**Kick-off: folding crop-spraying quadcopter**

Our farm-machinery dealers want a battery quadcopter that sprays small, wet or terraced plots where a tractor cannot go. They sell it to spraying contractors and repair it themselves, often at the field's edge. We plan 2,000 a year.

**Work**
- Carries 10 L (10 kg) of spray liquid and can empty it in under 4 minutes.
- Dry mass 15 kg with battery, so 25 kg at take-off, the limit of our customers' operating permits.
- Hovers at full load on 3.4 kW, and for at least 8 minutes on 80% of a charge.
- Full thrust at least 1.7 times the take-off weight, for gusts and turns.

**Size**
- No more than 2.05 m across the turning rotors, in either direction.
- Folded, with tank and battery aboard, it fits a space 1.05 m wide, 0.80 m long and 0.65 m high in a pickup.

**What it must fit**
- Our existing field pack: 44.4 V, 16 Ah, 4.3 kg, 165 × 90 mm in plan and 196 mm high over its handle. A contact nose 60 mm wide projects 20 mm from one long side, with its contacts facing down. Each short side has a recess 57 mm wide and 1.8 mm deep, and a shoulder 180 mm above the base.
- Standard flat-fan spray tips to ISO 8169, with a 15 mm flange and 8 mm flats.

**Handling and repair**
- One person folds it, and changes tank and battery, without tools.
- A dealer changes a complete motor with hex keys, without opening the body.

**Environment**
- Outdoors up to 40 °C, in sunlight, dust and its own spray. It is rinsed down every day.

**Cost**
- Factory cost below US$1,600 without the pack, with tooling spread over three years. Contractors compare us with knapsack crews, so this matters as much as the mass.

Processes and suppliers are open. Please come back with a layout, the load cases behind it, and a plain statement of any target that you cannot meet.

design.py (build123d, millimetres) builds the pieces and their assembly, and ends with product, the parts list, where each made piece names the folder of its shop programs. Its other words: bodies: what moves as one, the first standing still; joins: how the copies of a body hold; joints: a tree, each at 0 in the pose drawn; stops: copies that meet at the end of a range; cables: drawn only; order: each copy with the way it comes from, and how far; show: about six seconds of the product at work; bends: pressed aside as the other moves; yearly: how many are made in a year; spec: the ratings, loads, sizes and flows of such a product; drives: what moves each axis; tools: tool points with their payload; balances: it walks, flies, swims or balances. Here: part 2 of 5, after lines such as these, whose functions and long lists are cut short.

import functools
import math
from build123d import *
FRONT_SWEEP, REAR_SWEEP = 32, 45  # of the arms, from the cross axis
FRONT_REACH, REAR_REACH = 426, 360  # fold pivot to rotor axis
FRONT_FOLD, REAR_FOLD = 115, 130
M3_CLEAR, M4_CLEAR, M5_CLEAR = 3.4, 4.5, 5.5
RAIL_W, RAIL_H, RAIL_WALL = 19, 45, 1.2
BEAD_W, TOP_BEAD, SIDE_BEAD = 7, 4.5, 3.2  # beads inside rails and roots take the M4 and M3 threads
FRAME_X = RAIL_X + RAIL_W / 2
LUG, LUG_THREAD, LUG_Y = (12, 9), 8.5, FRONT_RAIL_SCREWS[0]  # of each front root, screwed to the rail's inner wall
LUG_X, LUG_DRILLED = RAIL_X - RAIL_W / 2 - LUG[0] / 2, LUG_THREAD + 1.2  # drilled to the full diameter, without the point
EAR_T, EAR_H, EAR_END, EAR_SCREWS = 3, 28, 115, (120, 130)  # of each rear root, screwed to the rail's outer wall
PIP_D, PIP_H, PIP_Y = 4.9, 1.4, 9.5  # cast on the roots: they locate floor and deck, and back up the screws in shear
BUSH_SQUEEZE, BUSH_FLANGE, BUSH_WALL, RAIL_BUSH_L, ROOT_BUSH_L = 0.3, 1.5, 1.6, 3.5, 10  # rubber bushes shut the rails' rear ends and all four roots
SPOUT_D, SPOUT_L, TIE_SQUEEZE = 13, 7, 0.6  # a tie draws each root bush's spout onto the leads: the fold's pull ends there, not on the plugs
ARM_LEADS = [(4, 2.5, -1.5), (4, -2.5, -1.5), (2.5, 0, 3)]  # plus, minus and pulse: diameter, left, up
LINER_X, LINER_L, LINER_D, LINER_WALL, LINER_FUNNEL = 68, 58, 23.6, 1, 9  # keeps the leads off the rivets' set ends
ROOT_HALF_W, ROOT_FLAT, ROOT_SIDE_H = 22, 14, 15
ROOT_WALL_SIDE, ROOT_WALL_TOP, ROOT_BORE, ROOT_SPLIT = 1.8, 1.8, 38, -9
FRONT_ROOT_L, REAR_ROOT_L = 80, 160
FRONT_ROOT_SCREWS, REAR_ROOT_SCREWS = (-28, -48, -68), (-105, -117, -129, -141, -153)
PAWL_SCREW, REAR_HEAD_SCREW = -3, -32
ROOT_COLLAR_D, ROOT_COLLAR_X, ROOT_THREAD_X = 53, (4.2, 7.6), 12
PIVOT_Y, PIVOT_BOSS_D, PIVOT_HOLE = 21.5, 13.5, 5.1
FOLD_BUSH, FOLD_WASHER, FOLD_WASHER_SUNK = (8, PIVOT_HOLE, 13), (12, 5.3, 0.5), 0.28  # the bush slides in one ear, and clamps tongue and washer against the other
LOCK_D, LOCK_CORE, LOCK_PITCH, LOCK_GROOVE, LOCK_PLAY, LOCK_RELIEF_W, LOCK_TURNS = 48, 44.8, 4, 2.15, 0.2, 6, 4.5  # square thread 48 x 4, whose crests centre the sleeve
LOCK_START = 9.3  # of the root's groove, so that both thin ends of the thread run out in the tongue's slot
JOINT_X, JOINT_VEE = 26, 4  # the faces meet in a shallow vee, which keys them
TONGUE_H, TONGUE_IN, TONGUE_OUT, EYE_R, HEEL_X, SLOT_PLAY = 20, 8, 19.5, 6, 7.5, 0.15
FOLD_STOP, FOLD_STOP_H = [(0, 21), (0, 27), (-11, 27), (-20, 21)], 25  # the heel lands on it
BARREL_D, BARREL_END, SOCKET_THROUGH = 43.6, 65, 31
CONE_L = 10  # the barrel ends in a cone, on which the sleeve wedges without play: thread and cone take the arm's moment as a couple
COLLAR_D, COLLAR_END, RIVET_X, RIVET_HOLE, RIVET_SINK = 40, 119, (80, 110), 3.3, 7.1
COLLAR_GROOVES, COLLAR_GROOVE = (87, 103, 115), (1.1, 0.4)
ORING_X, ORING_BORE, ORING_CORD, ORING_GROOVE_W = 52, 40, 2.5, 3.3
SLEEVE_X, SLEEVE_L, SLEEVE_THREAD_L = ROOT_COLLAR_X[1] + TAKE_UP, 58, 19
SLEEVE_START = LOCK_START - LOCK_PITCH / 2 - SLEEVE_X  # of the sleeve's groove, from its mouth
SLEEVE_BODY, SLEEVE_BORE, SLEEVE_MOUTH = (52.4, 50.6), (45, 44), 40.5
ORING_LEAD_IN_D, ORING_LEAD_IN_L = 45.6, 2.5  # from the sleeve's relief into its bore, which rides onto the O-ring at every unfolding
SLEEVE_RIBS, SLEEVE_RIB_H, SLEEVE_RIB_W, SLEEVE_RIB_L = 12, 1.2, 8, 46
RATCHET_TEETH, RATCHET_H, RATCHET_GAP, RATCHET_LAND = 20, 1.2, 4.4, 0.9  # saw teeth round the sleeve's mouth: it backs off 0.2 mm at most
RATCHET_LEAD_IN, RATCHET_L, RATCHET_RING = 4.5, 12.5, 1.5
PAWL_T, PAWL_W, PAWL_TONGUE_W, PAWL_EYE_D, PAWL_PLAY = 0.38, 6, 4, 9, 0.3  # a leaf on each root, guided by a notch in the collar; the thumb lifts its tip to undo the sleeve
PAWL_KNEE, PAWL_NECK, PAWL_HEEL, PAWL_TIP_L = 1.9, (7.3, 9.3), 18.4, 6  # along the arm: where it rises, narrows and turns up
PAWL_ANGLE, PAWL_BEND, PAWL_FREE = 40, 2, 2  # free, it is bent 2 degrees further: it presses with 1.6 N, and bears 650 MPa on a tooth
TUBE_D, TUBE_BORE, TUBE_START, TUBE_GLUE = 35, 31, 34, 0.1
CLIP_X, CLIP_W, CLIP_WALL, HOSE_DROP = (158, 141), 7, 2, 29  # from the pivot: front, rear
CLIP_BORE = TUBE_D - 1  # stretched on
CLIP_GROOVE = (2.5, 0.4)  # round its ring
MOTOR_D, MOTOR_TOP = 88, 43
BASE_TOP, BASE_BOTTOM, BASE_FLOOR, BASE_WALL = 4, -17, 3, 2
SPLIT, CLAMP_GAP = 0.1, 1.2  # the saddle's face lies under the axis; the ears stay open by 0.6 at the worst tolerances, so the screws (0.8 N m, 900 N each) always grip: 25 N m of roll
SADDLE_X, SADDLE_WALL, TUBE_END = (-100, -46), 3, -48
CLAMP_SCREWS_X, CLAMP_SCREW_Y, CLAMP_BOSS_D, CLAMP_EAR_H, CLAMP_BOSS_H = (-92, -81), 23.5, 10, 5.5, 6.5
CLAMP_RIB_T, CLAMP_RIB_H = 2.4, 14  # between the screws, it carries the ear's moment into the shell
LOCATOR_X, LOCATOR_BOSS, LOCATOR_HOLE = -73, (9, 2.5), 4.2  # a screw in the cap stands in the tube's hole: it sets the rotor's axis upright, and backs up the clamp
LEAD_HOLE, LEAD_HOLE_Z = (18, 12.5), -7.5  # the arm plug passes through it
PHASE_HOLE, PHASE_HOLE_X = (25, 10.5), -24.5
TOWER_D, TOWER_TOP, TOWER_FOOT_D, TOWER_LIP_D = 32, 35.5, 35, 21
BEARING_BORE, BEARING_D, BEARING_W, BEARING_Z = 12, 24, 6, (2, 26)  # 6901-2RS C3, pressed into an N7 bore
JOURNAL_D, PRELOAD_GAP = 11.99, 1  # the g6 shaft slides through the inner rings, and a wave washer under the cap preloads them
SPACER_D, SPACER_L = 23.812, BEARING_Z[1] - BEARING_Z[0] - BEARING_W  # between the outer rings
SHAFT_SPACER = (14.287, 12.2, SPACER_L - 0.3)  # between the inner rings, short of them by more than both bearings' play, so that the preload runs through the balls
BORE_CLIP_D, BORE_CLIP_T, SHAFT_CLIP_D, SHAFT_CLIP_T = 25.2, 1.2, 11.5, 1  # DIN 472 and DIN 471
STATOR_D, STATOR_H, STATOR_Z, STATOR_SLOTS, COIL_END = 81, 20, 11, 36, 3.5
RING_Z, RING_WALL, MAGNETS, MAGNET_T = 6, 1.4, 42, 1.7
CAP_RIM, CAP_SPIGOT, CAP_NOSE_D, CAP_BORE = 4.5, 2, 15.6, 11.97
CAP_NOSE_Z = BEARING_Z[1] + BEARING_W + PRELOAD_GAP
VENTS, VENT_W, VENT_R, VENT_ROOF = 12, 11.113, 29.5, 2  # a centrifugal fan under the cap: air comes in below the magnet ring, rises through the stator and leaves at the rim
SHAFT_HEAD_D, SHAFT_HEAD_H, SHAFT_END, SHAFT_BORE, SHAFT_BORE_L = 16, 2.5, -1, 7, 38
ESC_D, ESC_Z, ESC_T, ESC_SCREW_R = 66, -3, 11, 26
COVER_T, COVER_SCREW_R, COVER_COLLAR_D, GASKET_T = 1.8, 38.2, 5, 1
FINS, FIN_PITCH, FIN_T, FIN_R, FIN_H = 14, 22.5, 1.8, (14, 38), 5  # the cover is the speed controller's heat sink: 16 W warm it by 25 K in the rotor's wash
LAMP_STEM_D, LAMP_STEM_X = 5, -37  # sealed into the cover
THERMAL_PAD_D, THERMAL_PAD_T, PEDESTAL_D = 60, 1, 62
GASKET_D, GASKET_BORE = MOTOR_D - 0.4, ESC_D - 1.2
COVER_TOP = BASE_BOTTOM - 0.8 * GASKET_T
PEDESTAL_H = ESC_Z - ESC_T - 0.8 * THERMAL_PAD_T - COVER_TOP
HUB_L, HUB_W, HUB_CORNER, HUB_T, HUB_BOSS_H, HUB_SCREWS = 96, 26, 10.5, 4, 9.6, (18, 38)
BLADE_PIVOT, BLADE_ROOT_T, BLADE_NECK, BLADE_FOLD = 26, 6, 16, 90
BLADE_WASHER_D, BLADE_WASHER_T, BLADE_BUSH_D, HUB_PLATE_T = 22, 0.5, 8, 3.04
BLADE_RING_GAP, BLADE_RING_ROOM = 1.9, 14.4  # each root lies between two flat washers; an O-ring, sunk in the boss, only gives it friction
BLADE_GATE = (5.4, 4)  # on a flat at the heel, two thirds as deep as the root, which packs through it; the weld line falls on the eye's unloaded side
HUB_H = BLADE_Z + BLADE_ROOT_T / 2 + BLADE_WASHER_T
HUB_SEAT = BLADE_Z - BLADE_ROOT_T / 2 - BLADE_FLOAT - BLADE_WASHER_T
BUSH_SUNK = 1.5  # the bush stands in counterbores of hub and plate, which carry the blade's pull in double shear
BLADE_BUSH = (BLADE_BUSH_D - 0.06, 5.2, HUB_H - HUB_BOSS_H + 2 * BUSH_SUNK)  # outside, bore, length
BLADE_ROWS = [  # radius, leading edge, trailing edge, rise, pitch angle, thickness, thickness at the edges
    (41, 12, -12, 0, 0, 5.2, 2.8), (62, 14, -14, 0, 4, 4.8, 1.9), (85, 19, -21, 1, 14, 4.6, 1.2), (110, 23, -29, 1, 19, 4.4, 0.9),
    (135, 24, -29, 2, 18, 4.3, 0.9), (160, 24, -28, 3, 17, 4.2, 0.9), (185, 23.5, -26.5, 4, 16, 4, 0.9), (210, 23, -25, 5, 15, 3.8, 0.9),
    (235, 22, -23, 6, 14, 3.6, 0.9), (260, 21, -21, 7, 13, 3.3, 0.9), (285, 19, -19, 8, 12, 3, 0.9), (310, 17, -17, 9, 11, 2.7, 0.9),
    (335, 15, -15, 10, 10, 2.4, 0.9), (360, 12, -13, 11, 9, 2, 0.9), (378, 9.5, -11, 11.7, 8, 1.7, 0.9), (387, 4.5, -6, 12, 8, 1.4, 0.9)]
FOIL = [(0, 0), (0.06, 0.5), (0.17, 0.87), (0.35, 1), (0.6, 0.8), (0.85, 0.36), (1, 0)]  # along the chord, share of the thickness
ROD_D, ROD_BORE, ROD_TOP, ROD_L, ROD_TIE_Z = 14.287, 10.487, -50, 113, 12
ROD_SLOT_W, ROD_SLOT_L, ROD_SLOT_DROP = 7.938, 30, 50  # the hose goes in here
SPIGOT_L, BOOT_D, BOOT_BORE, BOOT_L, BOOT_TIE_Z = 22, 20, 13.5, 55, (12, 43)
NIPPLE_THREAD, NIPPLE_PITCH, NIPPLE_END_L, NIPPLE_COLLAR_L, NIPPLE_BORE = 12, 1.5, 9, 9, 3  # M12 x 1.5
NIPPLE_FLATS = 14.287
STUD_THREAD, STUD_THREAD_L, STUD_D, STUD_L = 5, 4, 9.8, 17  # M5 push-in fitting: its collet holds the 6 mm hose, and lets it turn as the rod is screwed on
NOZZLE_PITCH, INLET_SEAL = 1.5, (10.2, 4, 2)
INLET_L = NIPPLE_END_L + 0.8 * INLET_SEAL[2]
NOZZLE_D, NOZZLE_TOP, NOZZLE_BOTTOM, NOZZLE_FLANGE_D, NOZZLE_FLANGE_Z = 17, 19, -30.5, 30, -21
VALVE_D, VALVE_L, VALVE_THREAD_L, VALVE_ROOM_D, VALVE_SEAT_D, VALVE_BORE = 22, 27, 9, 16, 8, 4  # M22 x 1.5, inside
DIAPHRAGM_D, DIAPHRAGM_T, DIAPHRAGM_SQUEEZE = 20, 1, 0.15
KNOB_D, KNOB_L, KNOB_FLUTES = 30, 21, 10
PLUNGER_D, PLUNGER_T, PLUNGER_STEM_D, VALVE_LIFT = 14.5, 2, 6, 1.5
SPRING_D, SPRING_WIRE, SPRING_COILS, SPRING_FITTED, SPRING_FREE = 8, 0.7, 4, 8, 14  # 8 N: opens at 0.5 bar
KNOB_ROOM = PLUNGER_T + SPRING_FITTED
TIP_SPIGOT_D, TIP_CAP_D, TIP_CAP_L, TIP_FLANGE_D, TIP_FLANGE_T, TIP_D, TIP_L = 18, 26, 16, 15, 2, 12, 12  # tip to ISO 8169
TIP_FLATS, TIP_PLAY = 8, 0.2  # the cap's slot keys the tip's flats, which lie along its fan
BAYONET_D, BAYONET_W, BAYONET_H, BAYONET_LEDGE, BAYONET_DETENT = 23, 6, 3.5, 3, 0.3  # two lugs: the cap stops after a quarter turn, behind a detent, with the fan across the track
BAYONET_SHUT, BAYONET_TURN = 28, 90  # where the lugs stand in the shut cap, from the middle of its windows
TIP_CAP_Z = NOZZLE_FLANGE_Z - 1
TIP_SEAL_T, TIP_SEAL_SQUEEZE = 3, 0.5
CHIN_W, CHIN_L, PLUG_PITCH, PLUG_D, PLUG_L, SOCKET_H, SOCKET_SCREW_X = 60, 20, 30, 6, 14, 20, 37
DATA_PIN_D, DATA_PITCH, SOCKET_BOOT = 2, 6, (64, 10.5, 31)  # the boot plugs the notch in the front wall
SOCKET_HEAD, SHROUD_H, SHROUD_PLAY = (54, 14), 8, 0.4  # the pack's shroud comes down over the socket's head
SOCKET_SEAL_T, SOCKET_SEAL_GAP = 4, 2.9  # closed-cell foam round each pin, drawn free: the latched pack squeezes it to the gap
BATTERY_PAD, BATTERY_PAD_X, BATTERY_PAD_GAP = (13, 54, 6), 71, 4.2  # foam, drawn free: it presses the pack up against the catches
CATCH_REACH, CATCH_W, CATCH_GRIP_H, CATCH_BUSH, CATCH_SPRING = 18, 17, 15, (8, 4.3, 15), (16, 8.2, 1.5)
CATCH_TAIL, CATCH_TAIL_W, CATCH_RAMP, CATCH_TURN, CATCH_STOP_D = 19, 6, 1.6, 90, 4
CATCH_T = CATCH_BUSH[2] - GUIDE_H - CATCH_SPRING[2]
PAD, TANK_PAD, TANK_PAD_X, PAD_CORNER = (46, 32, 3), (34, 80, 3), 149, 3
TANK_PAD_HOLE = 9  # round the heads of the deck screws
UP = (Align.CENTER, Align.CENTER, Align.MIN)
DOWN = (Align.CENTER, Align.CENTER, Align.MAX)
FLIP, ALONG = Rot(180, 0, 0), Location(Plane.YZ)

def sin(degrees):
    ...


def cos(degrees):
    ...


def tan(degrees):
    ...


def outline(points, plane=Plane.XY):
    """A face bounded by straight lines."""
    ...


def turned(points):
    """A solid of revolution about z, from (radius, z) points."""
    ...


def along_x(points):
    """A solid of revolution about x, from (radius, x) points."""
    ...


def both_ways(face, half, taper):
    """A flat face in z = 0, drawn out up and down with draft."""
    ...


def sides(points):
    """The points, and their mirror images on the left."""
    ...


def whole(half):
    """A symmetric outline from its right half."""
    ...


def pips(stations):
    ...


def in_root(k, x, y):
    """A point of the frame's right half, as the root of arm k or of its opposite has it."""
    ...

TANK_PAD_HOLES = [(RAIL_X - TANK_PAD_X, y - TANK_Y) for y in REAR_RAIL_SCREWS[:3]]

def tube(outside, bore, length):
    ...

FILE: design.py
def make_catch():
    """A turn-button: its tongue points to -x and is ramped below, so that it rides onto the pack; the finger pushes the wing on its tail."""
    waist, wing = Plane.XY.offset(CATCH_RAMP), CATCH_W / 2 - 1.5
    with BuildPart() as catch:
        for start, end, width, ramp in ((-CATCH_REACH, CATCH_W / 2, CATCH_W, 52), (CATCH_W / 4 + 1, CATCH_TAIL, CATCH_TAIL_W, 3)):
            for amount, taper in ((CATCH_T - CATCH_RAMP, 2), (-CATCH_RAMP, ramp)):
                with BuildSketch(waist):
                    with Locations(((start + end) / 2, 0)):
                        SlotOverall(end - start, width)
                extrude(amount=amount, taper=taper)
        with BuildSketch(Plane.XY.offset(CATCH_T)):
            with Locations(((wing + CATCH_TAIL - 0.5) / 2, 0)):
                SlotOverall(CATCH_TAIL - 0.5 - wing, 3.4)
        extrude(amount=CATCH_GRIP_H - CATCH_T, taper=1.5)
        Cone(CATCH_BUSH[0] / 2 + 0.25, CATCH_BUSH[0] / 2 + 0.15, CATCH_T, align=UP, mode=Mode.SUBTRACT)
        with Locations((7 - CATCH_REACH, 0, CATCH_T)):
            Cone(4.1, 4.4, CATCH_T / 3, align=DOWN, mode=Mode.SUBTRACT)  # cored
    return catch.part


def pad(size, holes=()):
    with BuildPart() as part:
        with BuildSketch():
            RectangleRounded(*size[:2], PAD_CORNER)
            for hole in holes:
                with Locations(hole):
                    Circle(TANK_PAD_HOLE / 2, mode=Mode.SUBTRACT)
        extrude(amount=size[2])
    return part.part


def make_damping_pad():
    return pad(PAD)


def make_battery_pad():
    return pad(BATTERY_PAD)


def make_tank_pad():
    return pad(TANK_PAD, TANK_PAD_HOLES)


def battery_pins():
    """Diameter and x of the two power and the two CAN pins."""
    return [(d, side * pitch / 2) for d, pitch in ((PLUG_D, PLUG_PITCH), (DATA_PIN_D, DATA_PITCH)) for side in (-1, 1)]


def make_socket_seal():
    with BuildPart() as seal:
        add(pad((*SOCKET_HEAD, SOCKET_SEAL_T)))
        for d, x in battery_pins():
            with Locations((x, 0)):
                Cylinder(d / 2, SOCKET_SEAL_T, align=UP, mode=Mode.SUBTRACT)
    return seal.part


# Arm hinge
def root_section(x, side=0.0, top=0.0, bead=0.0):
    """The root's octagon at x, less a side and a top wall and the screw beads. Its sides lean in from the middle, for draft."""
    w, h = ROOT_HALF_W - side, RAIL_H / 2 - top
    half = [(ROOT_FLAT - side / 4, -h), (w - 0.6, side - ROOT_SIDE_H), (w, 0), (w - 0.6, ROOT_SIDE_H - side), (ROOT_FLAT - side / 4, h)]
    if bead:
        half = [(BEAD_W / 2 + side - 2, bead - h), (BEAD_W / 2 + side - 1, -h), *half, (BEAD_W / 2 + side - 1, h), (BEAD_W / 2 + side - 2, h - bead)]
    return outline(whole(half), Plane.YZ.offset(x))


def beyond_joint(way):
    """All that lies on that side of the hinge's vee faces: 1 outward, -1 inward."""
    rise = 40 * tan(JOINT_VEE)
    face = outline([(JOINT_X + rise, -40), (JOINT_X, 0), (JOINT_X + rise, 40), (JOINT_X + 60 * way, 40), (JOINT_X + 60 * way, -40)], Plane.XZ.offset(40))
    return Solid.extrude(face, (0, 80, 0))


def tongue_slot(fold):
    """The slot for the tongue. The eye's heel meets its slanted end when the arm is folded."""
    with BuildPart() as slot:
        with BuildSketch(Plane.YZ.offset(-20)):
            with Locations((PIVOT_Y + 1, 0)):
                Rectangle(22, TONGUE_H + 2 * SLOT_PLAY - 0.25)
        with BuildSketch(Plane.YZ.offset(40)):
            with Locations((PIVOT_Y + 1, 0)):
                Rectangle(24, TONGUE_H + 2 * SLOT_PLAY + 1.15)
        loft()
        normal = Vector(-sin(fold), cos(fold), 0)
        split(bisect_by=Plane(Vector(0, PIVOT_Y, 0) + normal * (EYE_R + 0.1), z_dir=normal), keep=Keep.BOTTOM)
    return slot.part


def lock_groove(inner, outer, start, turns):
    """The square thread's groove between two diameters, along z, turn by turn."""
    section = outline([(d / 2, z * LOCK_GROOVE / 2) for d, z in ((inner, -1), (outer, -1), (outer, 1), (inner, 1))], Plane.XZ)
    turn = Solid.sweep(section, Edge.make_helix(LOCK_PITCH, LOCK_PITCH, LOCK_D / 2), is_frenet=True)
    return [Pos(0, 0, start + k * LOCK_PITCH) * turn for k in range(turns)]


def front_lug():
    """Lies against the side rail's inner wall, and hands the arm's lift to it."""
    x, y = in_root(1, LUG_X, LUG_Y)
    with BuildSketch() as lug:
        with Locations((x, y)):
            RectangleRounded(*LUG, 2, rotation=FRONT_SWEEP)
            Rectangle(LUG[1] - 2, y - ROOT_FLAT + 1, align=(Align.CENTER, Align.MAX))
    return both_ways(lug.face(), RAIL_H / 2, 1)


def rear_ear():
    """Carries the root's side wall on, and lies against the side rail's outer wall."""
    inner, outer = ROOT_HALF_W - 0.7, ROOT_HALF_W + 2.2
    tip = [(FRAME_X, FRAME_X - inner / sin(REAR_SWEEP)), (FRAME_X, EAR_END), (FRAME_X + EAR_T, EAR_END), (FRAME_X + EAR_T, FRAME_X + EAR_T - outer / sin(REAR_SWEEP))]
    foot = [(4, outer), (10, inner), (10, inner - 2), (0, inner - 2), (0, inner)]
    return both_ways(outline([*[in_root(2, *p) for p in tip], *[(x - REAR_ROOT_L, y) for x, y in foot]]), EAR_H / 2, 1)


def root_casting(length, fold, screws, tie, stock=0.5):
    collar_from, collar_to = ROOT_COLLAR_X
    with BuildPart() as root:
        extrude(root_section(-length), amount=length + collar_from + 1)
        add(along_x([(0, collar_from - 2), (ROOT_COLLAR_D / 2, collar_from), (ROOT_COLLAR_D / 2, collar_to - 0.3 + stock), (LOCK_D / 2 + stock, collar_to + stock),
                     (LOCK_D / 2 + stock, JOINT_X + 5), (0, JOINT_X + 5)]))
        with BuildSketch():
            with Locations((0, PIVOT_Y)):
                Circle(PIVOT_BOSS_D / 2)
        extrude(amount=RAIL_H / 2, taper=1.5, both=True)
        add(both_ways(outline(FOLD_STOP), FOLD_STOP_H / 2, 1.5))
        add(tie)
        with Locations(*[Plane((*pip, side * RAIL_H / 2), z_dir=(0, 0, side)) for pip in pips(screws) for side in (-1, 1)]):
            Cone(PIP_D / 2, PIP_D / 2 - 0.08, PIP_H, align=UP)
        add(beyond_joint(1), mode=Mode.SUBTRACT)
        loft([root_section(x, ROOT_WALL_SIDE + draft, ROOT_WALL_TOP + draft, TOP_BEAD - ROOT_WALL_TOP)
              for x, draft in ((-length, 0), (ROOT_SPLIT, (length + ROOT_SPLIT) * tan(0.6)))], mode=Mode.SUBTRACT)
        add(along_x([(0, ROOT_SPLIT), (ROOT_BORE / 2 - 0.6, ROOT_SPLIT), (ROOT_BORE / 2, JOINT_X + 5), (0, JOINT_X + 5)]), mode=Mode.SUBTRACT)
        add(tongue_slot(fold), mode=Mode.SUBTRACT)
        for side in (-1, 1):  # the pawl's notch, above and below, as the root serves both sides
            notch = whole([((PAWL_W + PAWL_PLAY) / 2, side * (RAIL_H / 2 + 0.5)), ((PAWL_W + PAWL_PLAY) / 2 + 0.2, side * (ROOT_COLLAR_D / 2 + 1))])
            extrude(outline(notch, Plane.YZ), amount=collar_to + 2 * stock, mode=Mode.SUBTRACT)
        with Locations(*[Plane((0, PIVOT_Y, 0), z_dir=(0, 0, side)) for side in (-1, 1)]):
            Cone(1.5, 2.25, RAIL_H / 2, align=UP, mode=Mode.SUBTRACT)  # cored for the pivot
    return root.part


def root(casting, screws):
    start, outside, relief = ROOT_COLLAR_X[1], ROOT_COLLAR_D, LOCK_CORE / 2 - 0.1
    with BuildPart() as part:
        add(casting)
        add(along_x([(outside, start), (relief, start), (relief, ROOT_THREAD_X), (LOCK_D / 2, ROOT_THREAD_X), (LOCK_D / 2, JOINT_X),
                     (LOCK_D / 2 - 3, JOINT_X + 3), (outside, JOINT_X + 3)]), mode=Mode.SUBTRACT)  # turned: shoulder, relief and lead-in
        for turn in lock_groove(LOCK_CORE, LOCK_D + 1, LOCK_START, 5):
            add(ALONG * turn, mode=Mode.SUBTRACT)
        with Locations(*[(x, 0) for x in screws]):
            Cylinder(2, RAIL_H, mode=Mode.SUBTRACT)  # M4; outside the frame a screw plugs the upper hole, and the lower one drains the root
        with Locations((0, PIVOT_Y)):
            Cylinder(PIVOT_HOLE / 2, RAIL_H, mode=Mode.SUBTRACT)
            Cylinder(FOLD_BUSH[0] / 2 + 0.015, RAIL_H / 2, align=UP, mode=Mode.SUBTRACT)
    return part.part


def front_casting():
    return root_casting(FRONT_ROOT_L, FRONT_FOLD, FRONT_ROOT_SCREWS, front_lug())


def rear_casting():
    return root_casting(REAR_ROOT_L, REAR_FOLD, REAR_ROOT_SCREWS, rear_ear())


def across_rail(k, x, y):
    """At that point of a rail's wall, as the root has it: z points inboard."""
    at = Vector(in_root(k, x, y))
    return Plane(at, z_dir=Vector(in_root(k, x - 1, y)) - at)


def make_front_root():
    with BuildPart() as part:
        add(root(front_casting(), (PAWL_SCREW, *FRONT_ROOT_SCREWS)))
        with Locations(*[Plane((*in_root(1, LUG_X, LUG_Y), side * RAIL_H / 2), z_dir=(0, 0, -side)) for side in (-1, 1)], across_rail(1, LUG_X + LUG[0] / 2, LUG_Y)):
            add(turned([(0, 0), (2, 0), (2, LUG_THREAD), (1.65, LUG_THREAD), (1.65, LUG_DRILLED), (0, LUG_DRILLED + 1)]), mode=Mode.SUBTRACT)  # M4
    return part.part


def make_rear_root():
    with BuildPart() as part:
        add(root(rear_casting(), (PAWL_SCREW, REAR_HEAD_SCREW, *REAR_ROOT_SCREWS)))
        with Locations(*[across_rail(2, FRAME_X + EAR_T, y) for y in EAR_SCREWS]):
            Cylinder(M3_CLEAR / 2, EAR_T, align=UP, mode=Mode.SUBTRACT)
    return part.part


def bush_section(z, side, top, bead=0.0):
    """The root's section, as its bush has it."""
    return root_section(z, side, top, bead).moved(ALONG.inverse())


def make_root_bush():
    """A cup that goes into the root's inner end, from its flange under z = 0. It is threaded on before the leads get their plugs."""
    side, top, bead = ROOT_WALL_SIDE - BUSH_SQUEEZE, ROOT_WALL_TOP - BUSH_SQUEEZE, TOP_BEAD - ROOT_WALL_TOP
    with BuildPart() as bush:
        extrude(bush_section(0, 0.3, 0.3), amount=-BUSH_FLANGE)
        extrude(bush_section(0, side, top, bead), amount=ROOT_BUSH_L)
        extrude(bush_section(-BUSH_FLANGE, side + BUSH_WALL, top + BUSH_WALL, bead), amount=BUSH_FLANGE + ROOT_BUSH_L - BUSH_WALL, mode=Mode.SUBTRACT)
        with Locations((0, 0, ROOT_BUSH_L)):
            Cylinder(SPOUT_D / 2, SPOUT_L, align=UP)
        for d, left, up in ARM_LEADS:
            with Locations((left, up)):
                Cylinder(d / 2, ROOT_BUSH_L + SPOUT_L, align=UP, mode=Mode.SUBTRACT)
    return bush.part


def socket_casting(stock=0.5):
    end, seat, flank = COLLAR_END + stock, TUBE_D / 2 - stock, (-EYE_R * cos(45), PIVOT_Y - EYE_R * sin(45))
    with BuildPart() as socket:
        add(along_x([(0, JOINT_X - 1), (BARREL_D / 2, JOINT_X - 1), (BARREL_D / 2, BARREL_END - CONE_L + 5 * stock), (COLLAR_D / 2 + stock, BARREL_END), (COLLAR_D / 2 + stock, end), (0, end)]))
        add(beyond_joint(-1), mode=Mode.SUBTRACT)
        add(along_x([(0, JOINT_X - 1), (SOCKET_THROUGH / 2 - 0.3, JOINT_X - 1), (SOCKET_THROUGH / 2 - 0.1, TUBE_START + stock), (seat - 0.9, TUBE_START + stock), (seat, end), (0, end)]), mode=Mode.SUBTRACT)
        with BuildSketch(mode=Mode.PRIVATE) as tongue:  # the tongue runs out in the barrel's throat as a gusset
            with BuildLine():
                Polyline((0, PIVOT_Y + EYE_R), (HEEL_X, PIVOT_Y + EYE_R), (HEEL_X, TONGUE_OUT), (TUBE_START - 0.5, TONGUE_OUT), (TUBE_START - 0.5, SOCKET_THROUGH / 2),
                         (JOINT_X, TONGUE_IN), (flank[0] + flank[1] - TONGUE_IN, TONGUE_IN), flank)
                ThreePointArc(flank, (-EYE_R, PIVOT_Y), (0, PIVOT_Y + EYE_R))
            make_face()
        face = tongue.face()
        add(both_ways(face if face.normal_at().Z > 0 else -face, TONGUE_H / 2, 1.5))
        with Locations((0, PIVOT_Y, -TONGUE_H / 2)):  # seat of the friction washer
            Cone(EYE_R + 0.3, EYE_R + 0.1, FOLD_WASHER_SUNK, align=UP, mode=Mode.SUBTRACT)
        for side in (-1, 1):  # cored to an I-section, and for the pivot
            with BuildSketch(Plane((0, 0, side * TONGUE_H / 2), x_dir=(1, 0, 0), z_dir=(0, 0, side))):
                with Locations(((JOINT_X + 3) / 2, side * (TONGUE_IN + TONGUE_OUT) / 2)):
                    SlotOverall(JOINT_X - 5, 5)
            extrude(amount=2.5 - TONGUE_H / 2, taper=3, mode=Mode.SUBTRACT)
            with Locations(Plane((0, PIVOT_Y, 0), z_dir=(0, 0, side))):
                Cone(1.8, 2.25, TONGUE_H / 2, align=UP, mode=Mode.SUBTRACT)
    return socket.part


def make_arm_socket():
    seat, collar, groove = (TUBE_D + TUBE_GLUE) / 2, COLLAR_D / 2, ORING_GROOVE_W / 2
    with BuildPart() as socket:
        add(socket_casting())
        add(along_x([(30, BARREL_END - CONE_L), (BARREL_D / 2, BARREL_END - CONE_L), (collar, BARREL_END), (collar, COLLAR_END - 0.8), (collar - 0.8, COLLAR_END), (seat + 0.5, COLLAR_END), (seat, COLLAR_END - 0.5),
                     (seat, TUBE_START), (0, TUBE_START), (0, COLLAR_END + 5), (30, COLLAR_END + 5)]), mode=Mode.SUBTRACT)  # turned: cone, collar and tube seat
        with Locations(*[Pos(x, 0, 0) * ALONG for x in COLLAR_GROOVES]):
            add(turned([(r, z * COLLAR_GROOVE[0] / 2) for r, z in ((collar - COLLAR_GROOVE[1], -1), (30, -1), (30, 1), (collar - COLLAR_GROOVE[1], 1))]), mode=Mode.SUBTRACT)
        add(along_x([(30, ORING_X - groove), (ORING_BORE / 2, ORING_X - groove), (ORING_BORE / 2, ORING_X + groove), (30, ORING_X + groove)]), mode=Mode.SUBTRACT)
        with Locations((0, PIVOT_Y)):
            Cylinder(PIVOT_HOLE / 2, 2 * TONGUE_H, mode=Mode.SUBTRACT)
        with Locations(*[Plane((x, side * collar, 0), z_dir=(0, side, 0)) for x in RIVET_X for side in (-1, 1)]):
            CounterSinkHole(RIVET_HOLE / 2, RIVET_SINK / 2, depth=8, counter_sink_angle=90)
    return socket.part


def on_cone(d):
    """Radius and z in the sleeve at which the socket's cone has that diameter."""
    return d / 2, BARREL_END - SLEEVE_X - CONE_L * (d - COLLAR_D) / (BARREL_D - COLLAR_D)


def ratchet_outline(z, height):
    """Each tooth ramps the pawl up as the sleeve is tightened, and meets it with a square flank as it is undone. A gap lies on top."""
    draft = (RATCHET_L - z) * tan(0.6)
    floor, gap, pitch = SLEEVE_BODY[0] / 2 - draft, RATCHET_GAP / 2 + draft, 360 / RATCHET_TEETH
    tooth = [(floor + height, -gap - RATCHET_LAND), (floor + height, -gap), (floor, -gap), (floor, gap)]
    return outline([(x * cos(k * pitch) - y * sin(k * pitch), x * sin(k * pitch) + y * cos(k * pitch)) for k in range(RATCHET_TEETH) for x, y in tooth], Plane.XY.offset(z))


def sleeve_moulding(stock=0.3):
    """Drawn along z from its threaded end, with stock on the cone. The mould parts at the ring between teeth and ribs."""
    wide, narrow = (d / 2 for d in SLEEVE_BODY)
    ring, mouth = wide + RATCHET_H + 0.3, SLEEVE_MOUTH / 2 - stock
    cone = [(r - stock, z) for r, z in (on_cone(SLEEVE_MOUTH + 0.2), on_cone(SLEEVE_BORE[1]))]
    with BuildPart() as sleeve:
        loft([ratchet_outline(0, 0.2), ratchet_outline(RATCHET_LEAD_IN, RATCHET_H), ratchet_outline(RATCHET_L, RATCHET_H)], ruled=True)
        add(turned([(0, RATCHET_L), (ring, RATCHET_L), (ring - 0.05, RATCHET_L + RATCHET_RING), (wide - 0.1, RATCHET_L + RATCHET_RING + 0.5), (narrow, SLEEVE_RIB_L + 2),
                    (SLEEVE_MOUTH / 2 + 2.8, SLEEVE_L), (0, SLEEVE_L)]))
        with BuildPart(mode=Mode.PRIVATE) as ribs:
            add(turned([(narrow - 0.5, RATCHET_L + 1), (wide + SLEEVE_RIB_H - 0.1, RATCHET_L + 1), (narrow + SLEEVE_RIB_H, SLEEVE_RIB_L - 2), (narrow - 0.5, SLEEVE_RIB_L + 1)]))
            with BuildSketch():
                with PolarLocations(wide, SLEEVE_RIBS):
                    Rectangle(10, SLEEVE_RIB_W)
            extrude(amount=SLEEVE_L, taper=1, mode=Mode.INTERSECT)
        add(ribs.part)
        add(turned([(0, 0), (SLEEVE_BORE[0] / 2 - 0.1, 0), *reversed(cone), (mouth, SLEEVE_L), (0, SLEEVE_L)]), mode=Mode.SUBTRACT)
    return sleeve.part


def make_lock_sleeve():
    crest, floor, end = (LOCK_CORE + LOCK_PLAY) / 2, (LOCK_D + LOCK_PLAY) / 2, SLEEVE_THREAD_L + LOCK_RELIEF_W
    with BuildPart() as sleeve:
        add(sleeve_moulding())
        add(turned([(0, 0), (crest + 1, 0), (crest, 1), (crest, SLEEVE_THREAD_L), (floor + 0.1, SLEEVE_THREAD_L), (floor + 0.1, end),
                    (ORING_LEAD_IN_D / 2, end), (SLEEVE_BORE[1] / 2, end + ORING_LEAD_IN_L), on_cone(SLEEVE_BORE[1]),
                    on_cone(SLEEVE_MOUTH), (SLEEVE_MOUTH / 2, SLEEVE_L), (0, SLEEVE_L)]), mode=Mode.SUBTRACT)  # bored in one chucking: thread, relief, lead-in and cone
        for turn in lock_groove(LOCK_CORE - 1, LOCK_D + LOCK_PLAY, SLEEVE_START, 6):
            add(turn, mode=Mode.SUBTRACT)
    return sleeve.part


def pawl_corners():
    """The middle of the leaf, as (x, z) from its screw and the root's top."""
    low, high, knee = PAWL_T / 2, SLEEVE_BODY[0] / 2 - RAIL_H / 2 + PAWL_T / 2 - 0.05, PAWL_KNEE - PAWL_SCREW
    heel = PAWL_HEEL - PAWL_SCREW
    return [(-PAWL_EYE_D / 2, low), (knee, low), (knee + (high - low) / tan(PAWL_ANGLE), high), (heel, high), (heel + PAWL_TIP_L * cos(PAWL_ANGLE), high + PAWL_TIP_L * sin(PAWL_ANGLE))]


def pawl_plan(end, shift=0.0):
    """Eye, shank and tongue, seen from above. In the flat, the neck lies further out by the shift."""
    eye, (wide, narrow) = PAWL_EYE_D / 2, (x - PAWL_SCREW + shift for x in PAWL_NECK)
    half = [(-eye, eye - 2), (2 - eye, eye), (eye - 3, eye), (eye - 1, PAWL_W / 2), (wide, PAWL_W / 2), (narrow, PAWL_TONGUE_W / 2), (end, PAWL_TONGUE_W / 2)]
    return [*[(x, -y) for x, y in half], *reversed(half)]


def make_lock_pawl():
    corners = pawl_corners()
    with BuildPart() as pawl:
        with BuildSketch(Plane.XZ):
            with BuildLine():
                FilletPolyline(*corners, radius=PAWL_BEND + PAWL_T / 2)
            trace(line_width=PAWL_T)
        extrude(amount=PAWL_EYE_D, both=True)
        extrude(outline(pawl_plan(corners[-1][0] + 1)), amount=PAWL_HEEL, mode=Mode.INTERSECT)
        Cylinder(M4_CLEAR / 2, 4 * PAWL_T, mode=Mode.SUBTRACT)
    return pawl.part


def make_lead_liner():
    """Goes into the tube before the rivets, whose set ends then keep it there; the funnel's rim grips the bore."""
    r, rim, neck = LINER_D / 2, TUBE_BORE / 2 + 0.15, LINER_L - LINER_FUNNEL
    with BuildPart() as liner:
        add(turned([(r - 0.5, 0), (r, neck), (rim - 0.05, LINER_L - 3), (rim, LINER_L), (rim - LINER_WALL, LINER_L), (rim - LINER_WALL - 0.1, LINER_L - 2.6), (r - LINER_WALL, neck + 0.5),
                    (r - 0.5 - LINER_WALL, 0)]))
    return liner.part


def arm_tube(reach):
    """Drawn along x from the fold pivot."""
    with BuildPart() as part:
        with BuildSketch(Plane.YZ.offset(TUBE_START)):
            Circle(TUBE_D / 2)
            Circle(TUBE_BORE / 2, mode=Mode.SUBTRACT)
        extrude(amount=reach + TUBE_END - TUBE_START)
        with Locations(*[(x, 0) for x in RIVET_X]):
            Cylinder(RIVET_HOLE / 2, 2 * TUBE_D, rotation=(90, 0, 0), mode=Mode.SUBTRACT)
        with Locations((reach + LOCATOR_X, 0)):
            Cylinder(LOCATOR_HOLE / 2, TUBE_D, align=UP, mode=Mode.SUBTRACT)
    return part.part


def make_front_tube():
    return arm_tube(FRONT_REACH)


def make_rear_tube():
    return arm_tube(REAR_REACH)

def make_hose_clip():
    """A ring round the tube, with an eye for the hose at -y."""
    ring = TUBE_D / 2 + CLIP_WALL
    with BuildPart() as clip:
        with BuildSketch():
            Circle(ring)
            with Locations((0, -HOSE_DROP)):
                Circle(4.3 + CLIP_WALL)
            with Locations((0, -ring - 1)):
                Rectangle(3, 7)
            with Locations((0, ring - 0.5)):
                Rectangle(8, 4.4)
        extrude(amount=CLIP_W / 2, taper=1.5, both=True)
        with BuildSketch():
            Circle(ring + 1)
            Circle(ring - CLIP_GROOVE[1], mode=Mode.SUBTRACT)
            Rectangle(10, 4 * ring, mode=Mode.SUBTRACT)
        extrude(amount=CLIP_GROOVE[0] / 2, both=True, mode=Mode.SUBTRACT)
        for y, r in ((0, CLIP_BORE / 2), (-HOSE_DROP, 4.3)):
            with Locations((0, y)):
                add(turned([(0, -CLIP_W / 2), (r + 0.1, -CLIP_W / 2), (r, 0), (r + 0.1, CLIP_W / 2), (0, CLIP_W / 2)]), mode=Mode.SUBTRACT)
    return clip.part


# Power unit
CLAMP_HOLES = [(x, side * CLAMP_SCREW_Y) for x in CLAMP_SCREWS_X for side in (-1, 1)]
COVER_HOLES = [(COVER_SCREW_R * cos(a), COVER_SCREW_R * sin(a)) for a in range(45, 360, 90)]
PHASE = Pos(PHASE_HOLE_X, 0, 0) * Rot(0, 0, 90)
ESC_HOLES = [(0, -ESC_SCREW_R), (0, ESC_SCREW_R)]


def half_shell(way, x_to):
    """Half of the tube clamp with its screw bosses, from the split: way is 1 for the cap, -1 for the saddle."""
    face, height = (Plane.XY.offset(CLAMP_GAP - SPLIT), CLAMP_EAR_H) if way > 0 else (Plane.XY.offset(-SPLIT), CLAMP_BOSS_H)
    with BuildPart() as shell:
        add(along_x([(0, SADDLE_X[0]), (TUBE_D / 2 + SADDLE_WALL, SADDLE_X[0]), (TUBE_D / 2 + SADDLE_WALL, x_to), (0, x_to)]))
        with BuildSketch(face):
            with Locations(((SADDLE_X[0] + x_to) / 2, 0)):
                Rectangle(x_to - SADDLE_X[0], 2 * TUBE_D)
        extrude(amount=way * TUBE_D, taper=1.5, mode=Mode.INTERSECT)
        with BuildSketch(face):
            with Locations((sum(CLAMP_SCREWS_X) / 2, 0)):
                RectangleRounded(CLAMP_SCREWS_X[1] - CLAMP_SCREWS_X[0] + CLAMP_BOSS_D, 2 * CLAMP_SCREW_Y + CLAMP_BOSS_D, CLAMP_BOSS_D / 2)
        extrude(amount=way * height, taper=2)
        for z, thick, span in ((height - 1, CLAMP_RIB_T, 2 * CLAMP_SCREW_Y + CLAMP_BOSS_D - 1), (CLAMP_RIB_H, CLAMP_RIB_T - 0.8, TUBE_D - 9)):
            with BuildSketch(face.offset(way * z)):
                with Locations((sum(CLAMP_SCREWS_X) / 2, 0)):
                    Rectangle(thick, span)
        loft()
    return shell.part


def trough():
    return along_x([(0, SADDLE_X[0] - 1), (TUBE_D / 2, SADDLE_X[0] - 1), (TUBE_D / 2, TUBE_END), (0, TUBE_END + 1)])


def lead_window(length):
    """The way from the speed controller's room into the trough, and so far on."""
    with BuildPart() as window:
        for x, grown in ((4.5 - MOTOR_D / 2, -0.4), (TUBE_END, 0), (TUBE_END - length, 0.01 * length)):
            with BuildSketch(Plane.YZ.offset(x)):
                with Locations((0, LEAD_HOLE_Z)):
                    SlotOverall(*(v + grown for v in LEAD_HOLE))
        loft(ruled=True)
    return window.part


def base_casting(stock=0.5):
    r, room, tower, bore = MOTOR_D / 2, MOTOR_D / 2 - BASE_WALL, TOWER_D / 2 + stock, BEARING_D / 2 - stock
    ceiling, top = BASE_TOP - BASE_FLOOR, TOWER_TOP + stock
    with BuildPart() as base:
        add(turned([(0, BASE_BOTTOM), (r - 0.4, BASE_BOTTOM), (r, -SPLIT), (r - 0.15, BASE_TOP), (TOWER_FOOT_D / 2 + 0.2, BASE_TOP), (TOWER_FOOT_D / 2, STATOR_Z + stock),
                    (tower + 0.4, STATOR_Z + stock), (tower, top), (0, top)]))
        add(half_shell(-1, -room + 8))
        with BuildSketch(Plane.XY.offset(-SPLIT)):  # webs that flare from the saddle to the drum
            add(outline([(-80, -25), (-62, -25), (-46, -28), (-28, -33), (-28, 33), (-46, 28), (-62, 25), (-80, 25)]))
        extrude(amount=-4, taper=2)
        add(trough(), mode=Mode.SUBTRACT)
        add(turned([(0, BASE_BOTTOM), (r + 0.2, BASE_BOTTOM), (r + 0.6, BASE_BOTTOM - 8), (0, BASE_BOTTOM - 8)]), mode=Mode.SUBTRACT)  # room for the cover
        with BuildPart(mode=Mode.PRIVATE) as hollow:  # for the speed controller
            add(turned([(0, BASE_BOTTOM), (room, BASE_BOTTOM), (room - 0.6, ceiling), (TOWER_FOOT_D / 2, ceiling), (TOWER_FOOT_D / 2 - 1, -SPLIT), (0, -SPLIT)]))
            with Locations(*[(x * out, y * out, BASE_BOTTOM) for x, y in COVER_HOLES for out in (1, room / COVER_SCREW_R)]):
                Cone(3.6, 4.1, ceiling - BASE_BOTTOM, align=UP, mode=Mode.SUBTRACT)
            with Locations(*[(x, y, ESC_Z) for x, y in ESC_HOLES]):
                Cone(3.4, 3.6, ceiling - ESC_Z, align=UP, mode=Mode.SUBTRACT)
        add(hollow.part, mode=Mode.SUBTRACT)
        add(turned([(0, -SPLIT), (TOWER_LIP_D / 2 - 0.1, -SPLIT), (TOWER_LIP_D / 2, BEARING_Z[0] + stock), (bore - 0.7, BEARING_Z[0] + stock), (bore, top), (0, top)]), mode=Mode.SUBTRACT)
        with BuildSketch(Plane.XY.offset(BASE_TOP)):
            with Locations((PHASE_HOLE_X, 0)):
                SlotOverall(*PHASE_HOLE, rotation=90)
        extrude(amount=-BASE_FLOOR, taper=3, mode=Mode.SUBTRACT)
        add(lead_window(1), mode=Mode.SUBTRACT)
    return base.part


def make_motor_base():
    bore, clip_z, tower = BEARING_D / 2, BEARING_Z[1] + BEARING_W, TOWER_D / 2 - 0.03
    with BuildPart() as base:
        add(base_casting())
        add(turned([(0, BEARING_Z[0]), (bore, BEARING_Z[0]), (bore, clip_z), (BORE_CLIP_D / 2, clip_z), (BORE_CLIP_D / 2, clip_z + 1.3), (bore, clip_z + 1.3),
                    (bore, TOWER_TOP - 0.4), (bore + 0.4, TOWER_TOP), (tower - 0.4, TOWER_TOP), (tower, TOWER_TOP - 0.4), (tower, STATOR_Z), (20, STATOR_Z), (20, 40), (0, 40)]),
            mode=Mode.SUBTRACT)  # milled: bearing seat, circlip groove and stator seat
        with Locations(*CLAMP_HOLES):
            Cylinder(2, 3 * CLAMP_BOSS_H, mode=Mode.SUBTRACT)  # M4
        with Locations(*[(x, y, BASE_BOTTOM) for x, y in COVER_HOLES]):
            Cylinder(1.5, 9, align=UP, mode=Mode.SUBTRACT)  # M3
            Cylinder(1.25, 11, align=UP, mode=Mode.SUBTRACT)
        with Locations(*ESC_HOLES):
            Cylinder(1.5, 20, mode=Mode.SUBTRACT)  # M3
    return base.part


def cap_casting():
    face, boss = CLAMP_GAP - SPLIT, TUBE_D / 2 + SADDLE_WALL + LOCATOR_BOSS[1]
    with BuildPart() as cap:
        add(half_shell(1, SADDLE_X[1] + 1))
        with Locations((LOCATOR_X, 0, boss)):
            Cone(LOCATOR_BOSS[0] / 2 + 0.3, LOCATOR_BOSS[0] / 2, SADDLE_WALL + LOCATOR_BOSS[1], align=DOWN)
        add(trough(), mode=Mode.SUBTRACT)
        with Locations(*[(x, y, face) for x, y in CLAMP_HOLES]):
            Cone(M4_CLEAR / 2 + 0.15, M4_CLEAR / 2, CLAMP_EAR_H, align=UP, mode=Mode.SUBTRACT)
        with Locations(*[(x, y, face + CLAMP_EAR_H) for x, y in CLAMP_HOLES]):
            Cone(3.7, 4, 12, align=UP, mode=Mode.SUBTRACT)  # room for the heads
    return cap.part


def make_clamp_cap():
    with BuildPart() as cap:
        add(cap_casting())
        with Locations((LOCATOR_X, 0)):
            Cylinder(2, TUBE_D, align=UP, mode=Mode.SUBTRACT)  # M4
    return cap.part


def make_base_cover():
    """Drawn upside down: the gasket lies at z = 0, the pedestal below it presses the thermal pad on the speed controller, and fins and the spigot for the drop rod point up."""
    spigot, top, pedestal, dish = ROD_D / 2, COVER_T + SPIGOT_L, PEDESTAL_D / 2, COVER_T - PEDESTAL_H
    with BuildPart() as cover:
        with BuildSketch(Plane.XY.offset(dish)):
            with PolarLocations(sum(FIN_R) / 2, FINS, -FIN_PITCH * (FINS - 1) / 2, FIN_PITCH * FINS):
                SlotOverall(FIN_R[1] - FIN_R[0], FIN_T)
        extrude(amount=PEDESTAL_H + FIN_H, taper=2)
        add(turned([(pedestal - 1, dish), (MOTOR_D, dish), (MOTOR_D, COVER_T / 2), (pedestal - 1, COVER_T / 2)]), mode=Mode.SUBTRACT)
        add(turned([(spigot - 1.5, -PEDESTAL_H), (pedestal - 0.3, -PEDESTAL_H), (pedestal + 0.3, 0), (MOTOR_D / 2 - 0.4, 0), (MOTOR_D / 2 - 0.45, COVER_T - 0.6), (MOTOR_D / 2 - 1, COVER_T),
                    (pedestal - 1.3, COVER_T), (pedestal - 2, dish), (spigot + 1, dish), (spigot + 0.3, dish + 1), (spigot - 0.25, top - 1), (spigot - 1, top), (0, top), (0, top - COVER_T),
                    (spigot - 2.2, top - COVER_T)]))
        split(bisect_by=Plane.YZ.offset(MOTOR_D / 2 - 0.9), keep=Keep.BOTTOM)  # flat for the gate
        with Locations(*COVER_HOLES):  # the screws draw these collars onto the base, which sets the squeeze of gasket and pad
            Cone(COVER_COLLAR_D / 2 - 0.03, COVER_COLLAR_D / 2, BASE_BOTTOM - COVER_TOP, align=DOWN)
            Cone(M3_CLEAR / 2 - 0.15, M3_CLEAR / 2, 2 * COVER_T, mode=Mode.SUBTRACT)
        with Locations((LAMP_STEM_X, 0)):
            Cone(LAMP_STEM_D / 2 + 0.05, LAMP_STEM_D / 2 + 0.1, COVER_T, align=UP, mode=Mode.SUBTRACT)
    return cover.part


def make_cover_gasket():
    with BuildPart() as gasket:
        with BuildSketch():
            Circle(GASKET_D / 2)
            Circle(GASKET_BORE / 2, mode=Mode.SUBTRACT)
            with Locations(*COVER_HOLES, (LAMP_STEM_X, 0)):
                Circle(COVER_COLLAR_D / 2 + 0.05, mode=Mode.SUBTRACT)
        extrude(amount=GASKET_T)
    return gasket.part


def make_bearing_spacer():
    return tube(SPACER_D, TOWER_LIP_D, SPACER_L)


def make_shaft_spacer():
    return tube(*SHAFT_SPACER)


def make_rotor_shaft():
    r, groove, head, drilled = JOURNAL_D / 2, BEARING_Z[0] - SHAFT_CLIP_T - 0.1, MOTOR_TOP + SHAFT_HEAD_H, SHAFT_END + SHAFT_BORE_L
    with BuildPart() as shaft:
        add(turned([(0, drilled + SHAFT_BORE / 2 / tan(59)), (SHAFT_BORE / 2, drilled), (SHAFT_BORE / 2, SHAFT_END),
                    (r - 0.5, SHAFT_END), (r, SHAFT_END + 0.5), (r, groove), (SHAFT_CLIP_D / 2, groove), (SHAFT_CLIP_D / 2, BEARING_Z[0]), (r, BEARING_Z[0]),
                    (r, CAP_NOSE_Z), (BEARING_BORE / 2, CAP_NOSE_Z), (BEARING_BORE / 2, MOTOR_TOP), (SHAFT_HEAD_D / 2 - 0.03, MOTOR_TOP), (SHAFT_HEAD_D / 2 - 0.03, head), (0, head)]))
    return shaft.part


def make_rotor_cap():
    r, rim, nose, bore = MOTOR_D / 2, MOTOR_TOP - CAP_RIM, CAP_NOSE_Z, CAP_BORE / 2
    spigot, under = r - RING_WALL - 0.03, rim - CAP_SPIGOT
    with BuildPart() as cap:
        add(turned([(bore, nose), (CAP_NOSE_D / 2, nose), (CAP_NOSE_D / 2, under), (spigot - 0.4, under), (spigot, under + 0.4), (spigot, rim),
                    (r, rim), (r, MOTOR_TOP - 1), (r - 5, MOTOR_TOP), (bore + 0.6, MOTOR_TOP), (bore, MOTOR_TOP - 0.6)]))
        with BuildSketch(Plane.XY.offset(under)):  # what stands between the vents are the fan's vanes
            Circle(VENT_R + VENT_W / 2)
            Circle(VENT_R - VENT_W / 2, mode=Mode.SUBTRACT)
            with PolarLocations(VENT_R, VENTS):
                Rectangle(r, VENT_W, align=(Align.MIN, Align.CENTER))
        extrude(amount=MOTOR_TOP - VENT_ROOF - under, mode=Mode.SUBTRACT)
        with Locations((0, 0, rim)), GridLocations(*HUB_SCREWS, 2, 2):
            Cylinder(1.5, 12, mode=Mode.SUBTRACT)  # M3
    return cap.part


# Propeller
def hub_casting(stock=0.4):
    """With stock on the block and on both washer seats."""
    block = BLADE_PIVOT - HUB_W / 2 - 0.3
    with BuildPart() as hub:
        with BuildSketch():
            RectangleRounded(HUB_L, HUB_W + 1, HUB_CORNER)
            with GridLocations(HUB_SCREWS[0], 0, 2, 1):
                SlotOverall(HUB_SCREWS[1] + 9, 9, rotation=90)
        extrude(amount=HUB_T, taper=2)
        with BuildSketch(Plane.XY.offset(HUB_T)):  # the blades' necks stop against this block
            RectangleRounded(2 * block, HUB_W, 1.5)
        extrude(amount=HUB_H + stock - HUB_T, taper=1)
        with Locations(*sides([(BLADE_PIVOT, 0, HUB_T)])):
            seat, floor, room = HUB_SEAT + stock - HUB_T, HUB_BOSS_H - HUB_T, BLADE_RING_ROOM / 2
            add(turned([(0, 0), (BLADE_WASHER_D / 2 - 0.7, 0), (BLADE_WASHER_D / 2 - 1, seat), (room + 0.1, seat), (room, floor), (0, floor)]))
        Cone(SHAFT_HEAD_D / 2 + 0.05, SHAFT_HEAD_D / 2 + 0.6, HUB_H + stock, align=UP, mode=Mode.SUBTRACT)
        with GridLocations(*HUB_SCREWS, 2, 2):
            Cone(M3_CLEAR / 2, M3_CLEAR / 2 + 0.1, HUB_T, align=UP, mode=Mode.SUBTRACT)
        with Locations(*sides([(BLADE_PIVOT, 0)])):
            Cone(1.6, 1.8, HUB_BOSS_H, align=UP, mode=Mode.SUBTRACT)  # cored for the tap drill
    return hub.part


def make_blade_hub():
    with BuildPart() as hub:
        add(hub_casting())
        split(bisect_by=Plane.XY.offset(HUB_H), keep=Keep.BOTTOM)  # block and seats are milled in one set-up
        with Locations(*sides([(BLADE_PIVOT, 0, HUB_SEAT)])):
            Cylinder(BLADE_WASHER_D / 2, BLADE_ROOT_T, align=UP, mode=Mode.SUBTRACT)
        with Locations(*sides([(BLADE_PIVOT, 0)])):
            Cylinder(2.5, HUB_BOSS_H, align=UP, mode=Mode.SUBTRACT)  # M5
        with Locations(*sides([(BLADE_PIVOT, 0, HUB_BOSS_H)])):
            Cylinder(BLADE_BUSH_D / 2, BUSH_SUNK, align=DOWN, mode=Mode.SUBTRACT)
    return hub.part


def make_hub_plate():
    with BuildPart() as part:
        with BuildSketch():
            RectangleRounded(HUB_L, HUB_W, HUB_CORNER)
            with Locations(*sides([(BLADE_PIVOT, 0)])):
                Circle(M5_CLEAR / 2, mode=Mode.SUBTRACT)
        extrude(amount=HUB_PLATE_T)
        with Locations(*sides([(BLADE_PIVOT, 0)])):
            Cylinder(BLADE_BUSH_D / 2, BUSH_SUNK, align=UP, mode=Mode.SUBTRACT)
    return part.part


def foil_line(row, hand, face):
    """Points across a blade section from leading to trailing edge: face 1 is its top, -1 its underside, 0 its camber line."""
    radius, leading, trailing, rise, pitch, thick, land = row
    across = [leading + (trailing - leading) * f for f, _ in FOIL]
    return [(radius - BLADE_PIVOT, hand * y, rise + y * tan(pitch) + share * pitch / 16 + face * (land + (thick - land) * share) / 2) for y, (_, share) in zip(across, FOIL)]


def blade(hand):
    """Drawn along x from its pivot; the leading edge is at +y for hand 1."""
    sections = []
    for row in BLADE_ROWS:
        top, under = foil_line(row, hand, 1), foil_line(row, hand, -1)
        skins = [Edge.make_spline(line, parameters=[f for f, _ in FOIL]) for line in (top, under)]
        sections.append(Wire([skins[0], Edge.make_line(top[-1], under[-1]), skins[1], Edge.make_line(under[0], top[0])]))
    with BuildPart() as part:
        add(Solid.make_loft(sections))
        with BuildSketch():
            Circle(HUB_W / 2)
            Rectangle(BLADE_NECK, HUB_W, align=(Align.MIN, Align.CENTER))
        extrude(amount=BLADE_ROOT_T / 2, taper=2, both=True)
        Box(HUB_W / 2 + 0.05, *BLADE_GATE, align=(Align.MAX, Align.CENTER, Align.CENTER))
        Cylinder(BLADE_BUSH_D / 2 + 0.1, BLADE_ROOT_T, mode=Mode.SUBTRACT)
    return part.part


def make_ccw_blade():
    return blade(1)


def make_cw_blade():
    return blade(-1)


def make_blade_bush():
    return tube(*BLADE_BUSH)


# Drop rod and nozzle
def make_rod_boot():
    return tube(BOOT_D, BOOT_BORE, BOOT_L)


def make_drop_rod():
    """Drawn from its lower end; the hose goes in at -x."""
    with BuildPart() as rod:
        add(tube(ROD_D, ROD_BORE, ROD_L))
        Cylinder(NIPPLE_THREAD / 2, NIPPLE_END_L + 3, align=UP, mode=Mode.SUBTRACT)
        with BuildSketch(Plane.YZ):
            with Locations((0, ROD_L - ROD_SLOT_DROP)):
                SlotOverall(ROD_SLOT_L, ROD_SLOT_W, rotation=90)
        extrude(amount=-ROD_D, mode=Mode.SUBTRACT)
    return rod.part


def nipple_half():
    """One threaded end of the nipple, as (radius, distance from the collar)."""
    r = NIPPLE_THREAD / 2
    return [(r - 1.1, 0), (r - 1.1, 2), (r, 2), (r, NIPPLE_END_L - 1), (r - 1, NIPPLE_END_L)]


def make_nipple():
    """Drawn from the hexagon's underside; the hose fitting screws into its top."""
    top, bore, drilled = NIPPLE_COLLAR_L + NIPPLE_END_L, NIPPLE_BORE / 2, 0.42 * STUD_THREAD
    with BuildPart() as nipple:
        with BuildSketch():
            RegularPolygon(NIPPLE_FLATS / 2, 6, major_radius=False)
        extrude(amount=NIPPLE_COLLAR_L)
        add(turned([(0, -NIPPLE_END_L), *[(r, -z) for r, z in reversed(nipple_half())], *[(r, NIPPLE_COLLAR_L + z) for r, z in nipple_half()], (0, top)]))
        add(turned([(0, -NIPPLE_END_L), (bore, -NIPPLE_END_L), (bore, top - NIPPLE_END_L - 0.36), (drilled, top - NIPPLE_END_L), (drilled, top - STUD_THREAD_L - 2),
                    (STUD_THREAD / 2, top - STUD_THREAD_L - 2), (STUD_THREAD / 2, top), (0, top)]), mode=Mode.SUBTRACT)
    return nipple.part


def nozzle_passages():
    """Liquid comes down from +z to the ring room at +x, lifts the diaphragm off the seat, and leaves through the seat's bore to the tip at -z."""
    flange, inlet = NOZZLE_FLANGE_Z, (VALVE_ROOM_D + VALVE_SEAT_D) / 4
    ring = along_x([(VALVE_SEAT_D / 2 + 0.3, 7), (VALVE_ROOM_D / 2 - 0.3, 7), (VALVE_ROOM_D / 2, VALVE_L), (VALVE_SEAT_D / 2, VALVE_L)])
    seat = along_x([(0, 2), (VALVE_BORE / 2 - 0.3, 2), (VALVE_BORE / 2, VALVE_L), (0, VALVE_L)])
    port = Pos(0, 0, inlet) * along_x([(0, 2), (1.3, 2), (1.4, 7.5), (0, 7.5)])
    return {"+X": [ring, seat, port],
            "+Z": [turned([(0, NOZZLE_TOP), (NIPPLE_THREAD / 2, NOZZLE_TOP), (NIPPLE_THREAD / 2, NOZZLE_TOP - INLET_L), (3.4, NOZZLE_TOP - INLET_L), (3.3, inlet - 2), (0, inlet - 2)])],
            "-Z": [turned([(0, 2.2), (3.6, 2.2), (4, flange - 1), (5.2, flange - 2), (5.4, NOZZLE_BOTTOM), (0, NOZZLE_BOTTOM)])]}


def make_nozzle_body():
    r, flange, spigot = NOZZLE_D / 2, NOZZLE_FLANGE_Z, TIP_SPIGOT_D / 2
    with BuildPart() as body:
        with BuildSketch(Plane.XY.offset(TIP_CAP_Z - BAYONET_LEDGE)):  # the lugs lie along the valve's axis
            Circle(BAYONET_D / 2)
            Rectangle(BAYONET_D, BAYONET_W, mode=Mode.INTERSECT)
        extrude(amount=-BAYONET_H)
        add(turned([(0, NOZZLE_TOP), (r, NOZZLE_TOP), (r, 8), (6.5, 5), (6.5, flange + 3), (NOZZLE_FLANGE_D / 2, flange + 2.2), (NOZZLE_FLANGE_D / 2, flange + 0.3), (spigot, flange),
                    (spigot, NOZZLE_BOTTOM + 0.5), (spigot - 0.5, NOZZLE_BOTTOM), (0, NOZZLE_BOTTOM)]))
        add(along_x([(0, 2), (VALVE_D / 2 - 1, 4), (VALVE_D / 2 - 1, VALVE_L - VALVE_THREAD_L - 1), (VALVE_D / 2, VALVE_L - VALVE_THREAD_L), (VALVE_D / 2, VALVE_L), (0, VALVE_L)]))
        for passages in nozzle_passages().values():
            add(passages, mode=Mode.SUBTRACT)
    return body.part


def make_inlet_seal():
    return tube(*INLET_SEAL)


def make_valve_knob():
    """Drawn from its mouth. The step clamps the diaphragm's rim, the top seats the spring."""
    step = VALVE_THREAD_L
    with BuildPart() as knob:
        add(turned([(VALVE_D / 2, 0), (KNOB_D / 2 - 1, 0), (KNOB_D / 2 - 1.3, step + 2.2), (VALVE_ROOM_D / 2 + 2.6, step + 3.5), (VALVE_ROOM_D / 2 + 2, KNOB_L), (0, KNOB_L),
                    (0, step + KNOB_ROOM), (SPRING_D / 2 + 0.3, step + KNOB_ROOM), (VALVE_ROOM_D / 2 - 0.3, step + KNOB_ROOM - 0.8), (VALVE_ROOM_D / 2, step), (VALVE_D / 2, step)]))
        with PolarLocations(KNOB_D / 2 - 1.5, KNOB_FLUTES):
            Cone(1.8, 1.4, step + 2, align=UP)
        with Locations((0, 0, KNOB_L)):
            Cylinder(0.75, 2 * (KNOB_L - step - KNOB_ROOM), mode=Mode.SUBTRACT)  # vents the spring's room
    return knob.part


def make_diaphragm():
    with BuildPart() as part:
        Cylinder(DIAPHRAGM_D / 2, DIAPHRAGM_T, align=UP)
    return part.part


def make_valve_plunger():
    """Backs the diaphragm and guides the spring. Its stem meets the knob at full lift."""
    r, stem, top = PLUNGER_D / 2, PLUNGER_STEM_D / 2, KNOB_ROOM - VALVE_LIFT
    with BuildPart() as plunger:
        add(turned([(0, 0), (r, 0), (r - 0.1, PLUNGER_T), (stem, PLUNGER_T), (stem - 0.15, top), (stem - 1.4, top), (stem - 1.55, PLUNGER_T), (0, PLUNGER_T)]))
    return plunger.part


def make_valve_spring():
    return tube(SPRING_D, SPRING_D - 2 * SPRING_WIRE, SPRING_FITTED)


TIP_SEAT = TIP_CAP_Z - NOZZLE_BOTTOM + TIP_SEAL_T - TIP_SEAL_SQUEEZE + TIP_FLANGE_T  # depth in the cap at which the tip's flange lies


def tip_cap_room():
    """What the core forms: the bore, the lugs' ways in, the flange's seat and the slot for the tip's flats."""
    bore, step = TIP_SPIGOT_D / 2 + TIP_PLAY, TIP_SEAT - TIP_FLANGE_T
    with BuildPart() as room:
        for size, across, turn, z, depth in ((BAYONET_D + 4 * TIP_PLAY, BAYONET_W + 4 * TIP_PLAY, BAYONET_SHUT + BAYONET_TURN, 0, BAYONET_LEDGE + BAYONET_H + 0.5),
                                             (TIP_D + 2 * TIP_PLAY, TIP_FLATS + TIP_PLAY + 0.1, BAYONET_SHUT, TIP_SEAT, TIP_CAP_L - TIP_SEAT)):
            with BuildSketch(Plane.XY.offset(z)):
                Circle(size / 2)
                Rectangle(2 * size, across, rotation=turn, mode=Mode.INTERSECT)
            extrude(amount=depth, taper=1)
        add(turned([(0, 0), (bore + 0.5, 0), (bore + 0.1, 0.5), (bore, step), (TIP_FLANGE_D / 2 + 0.15, step), (TIP_FLANGE_D / 2 + 0.1, TIP_SEAT), (0, TIP_SEAT)]))
    return room.part


def bayonet_window():
    """On the +x side. From the way in, its ledge rises against the seal, passes the detent and ends at the stop."""
    reach = math.sqrt(BAYONET_D ** 2 - BAYONET_W ** 2) / 2
    stop, seat = (r * sin(BAYONET_SHUT) + side * BAYONET_W / 2 * cos(BAYONET_SHUT) for r, side in ((reach, 1), (TIP_SPIGOT_D / 2, -1)))
    entry, ledge, roof = -0.9 - stop, BAYONET_LEDGE + 0.05, BAYONET_LEDGE + BAYONET_H + 0.45
    corners = [(stop, ledge), (seat - 0.2, ledge), (seat - 0.7, ledge + BAYONET_DETENT), (seat - 1.5, ledge + BAYONET_DETENT), (entry, ledge - TIP_SEAL_SQUEEZE - 0.3), (entry, roof), (stop, roof)]
    return Solid.extrude_taper(outline(corners, Plane.YZ.offset(3)), (TIP_CAP_D, 0, 0), -0.7)
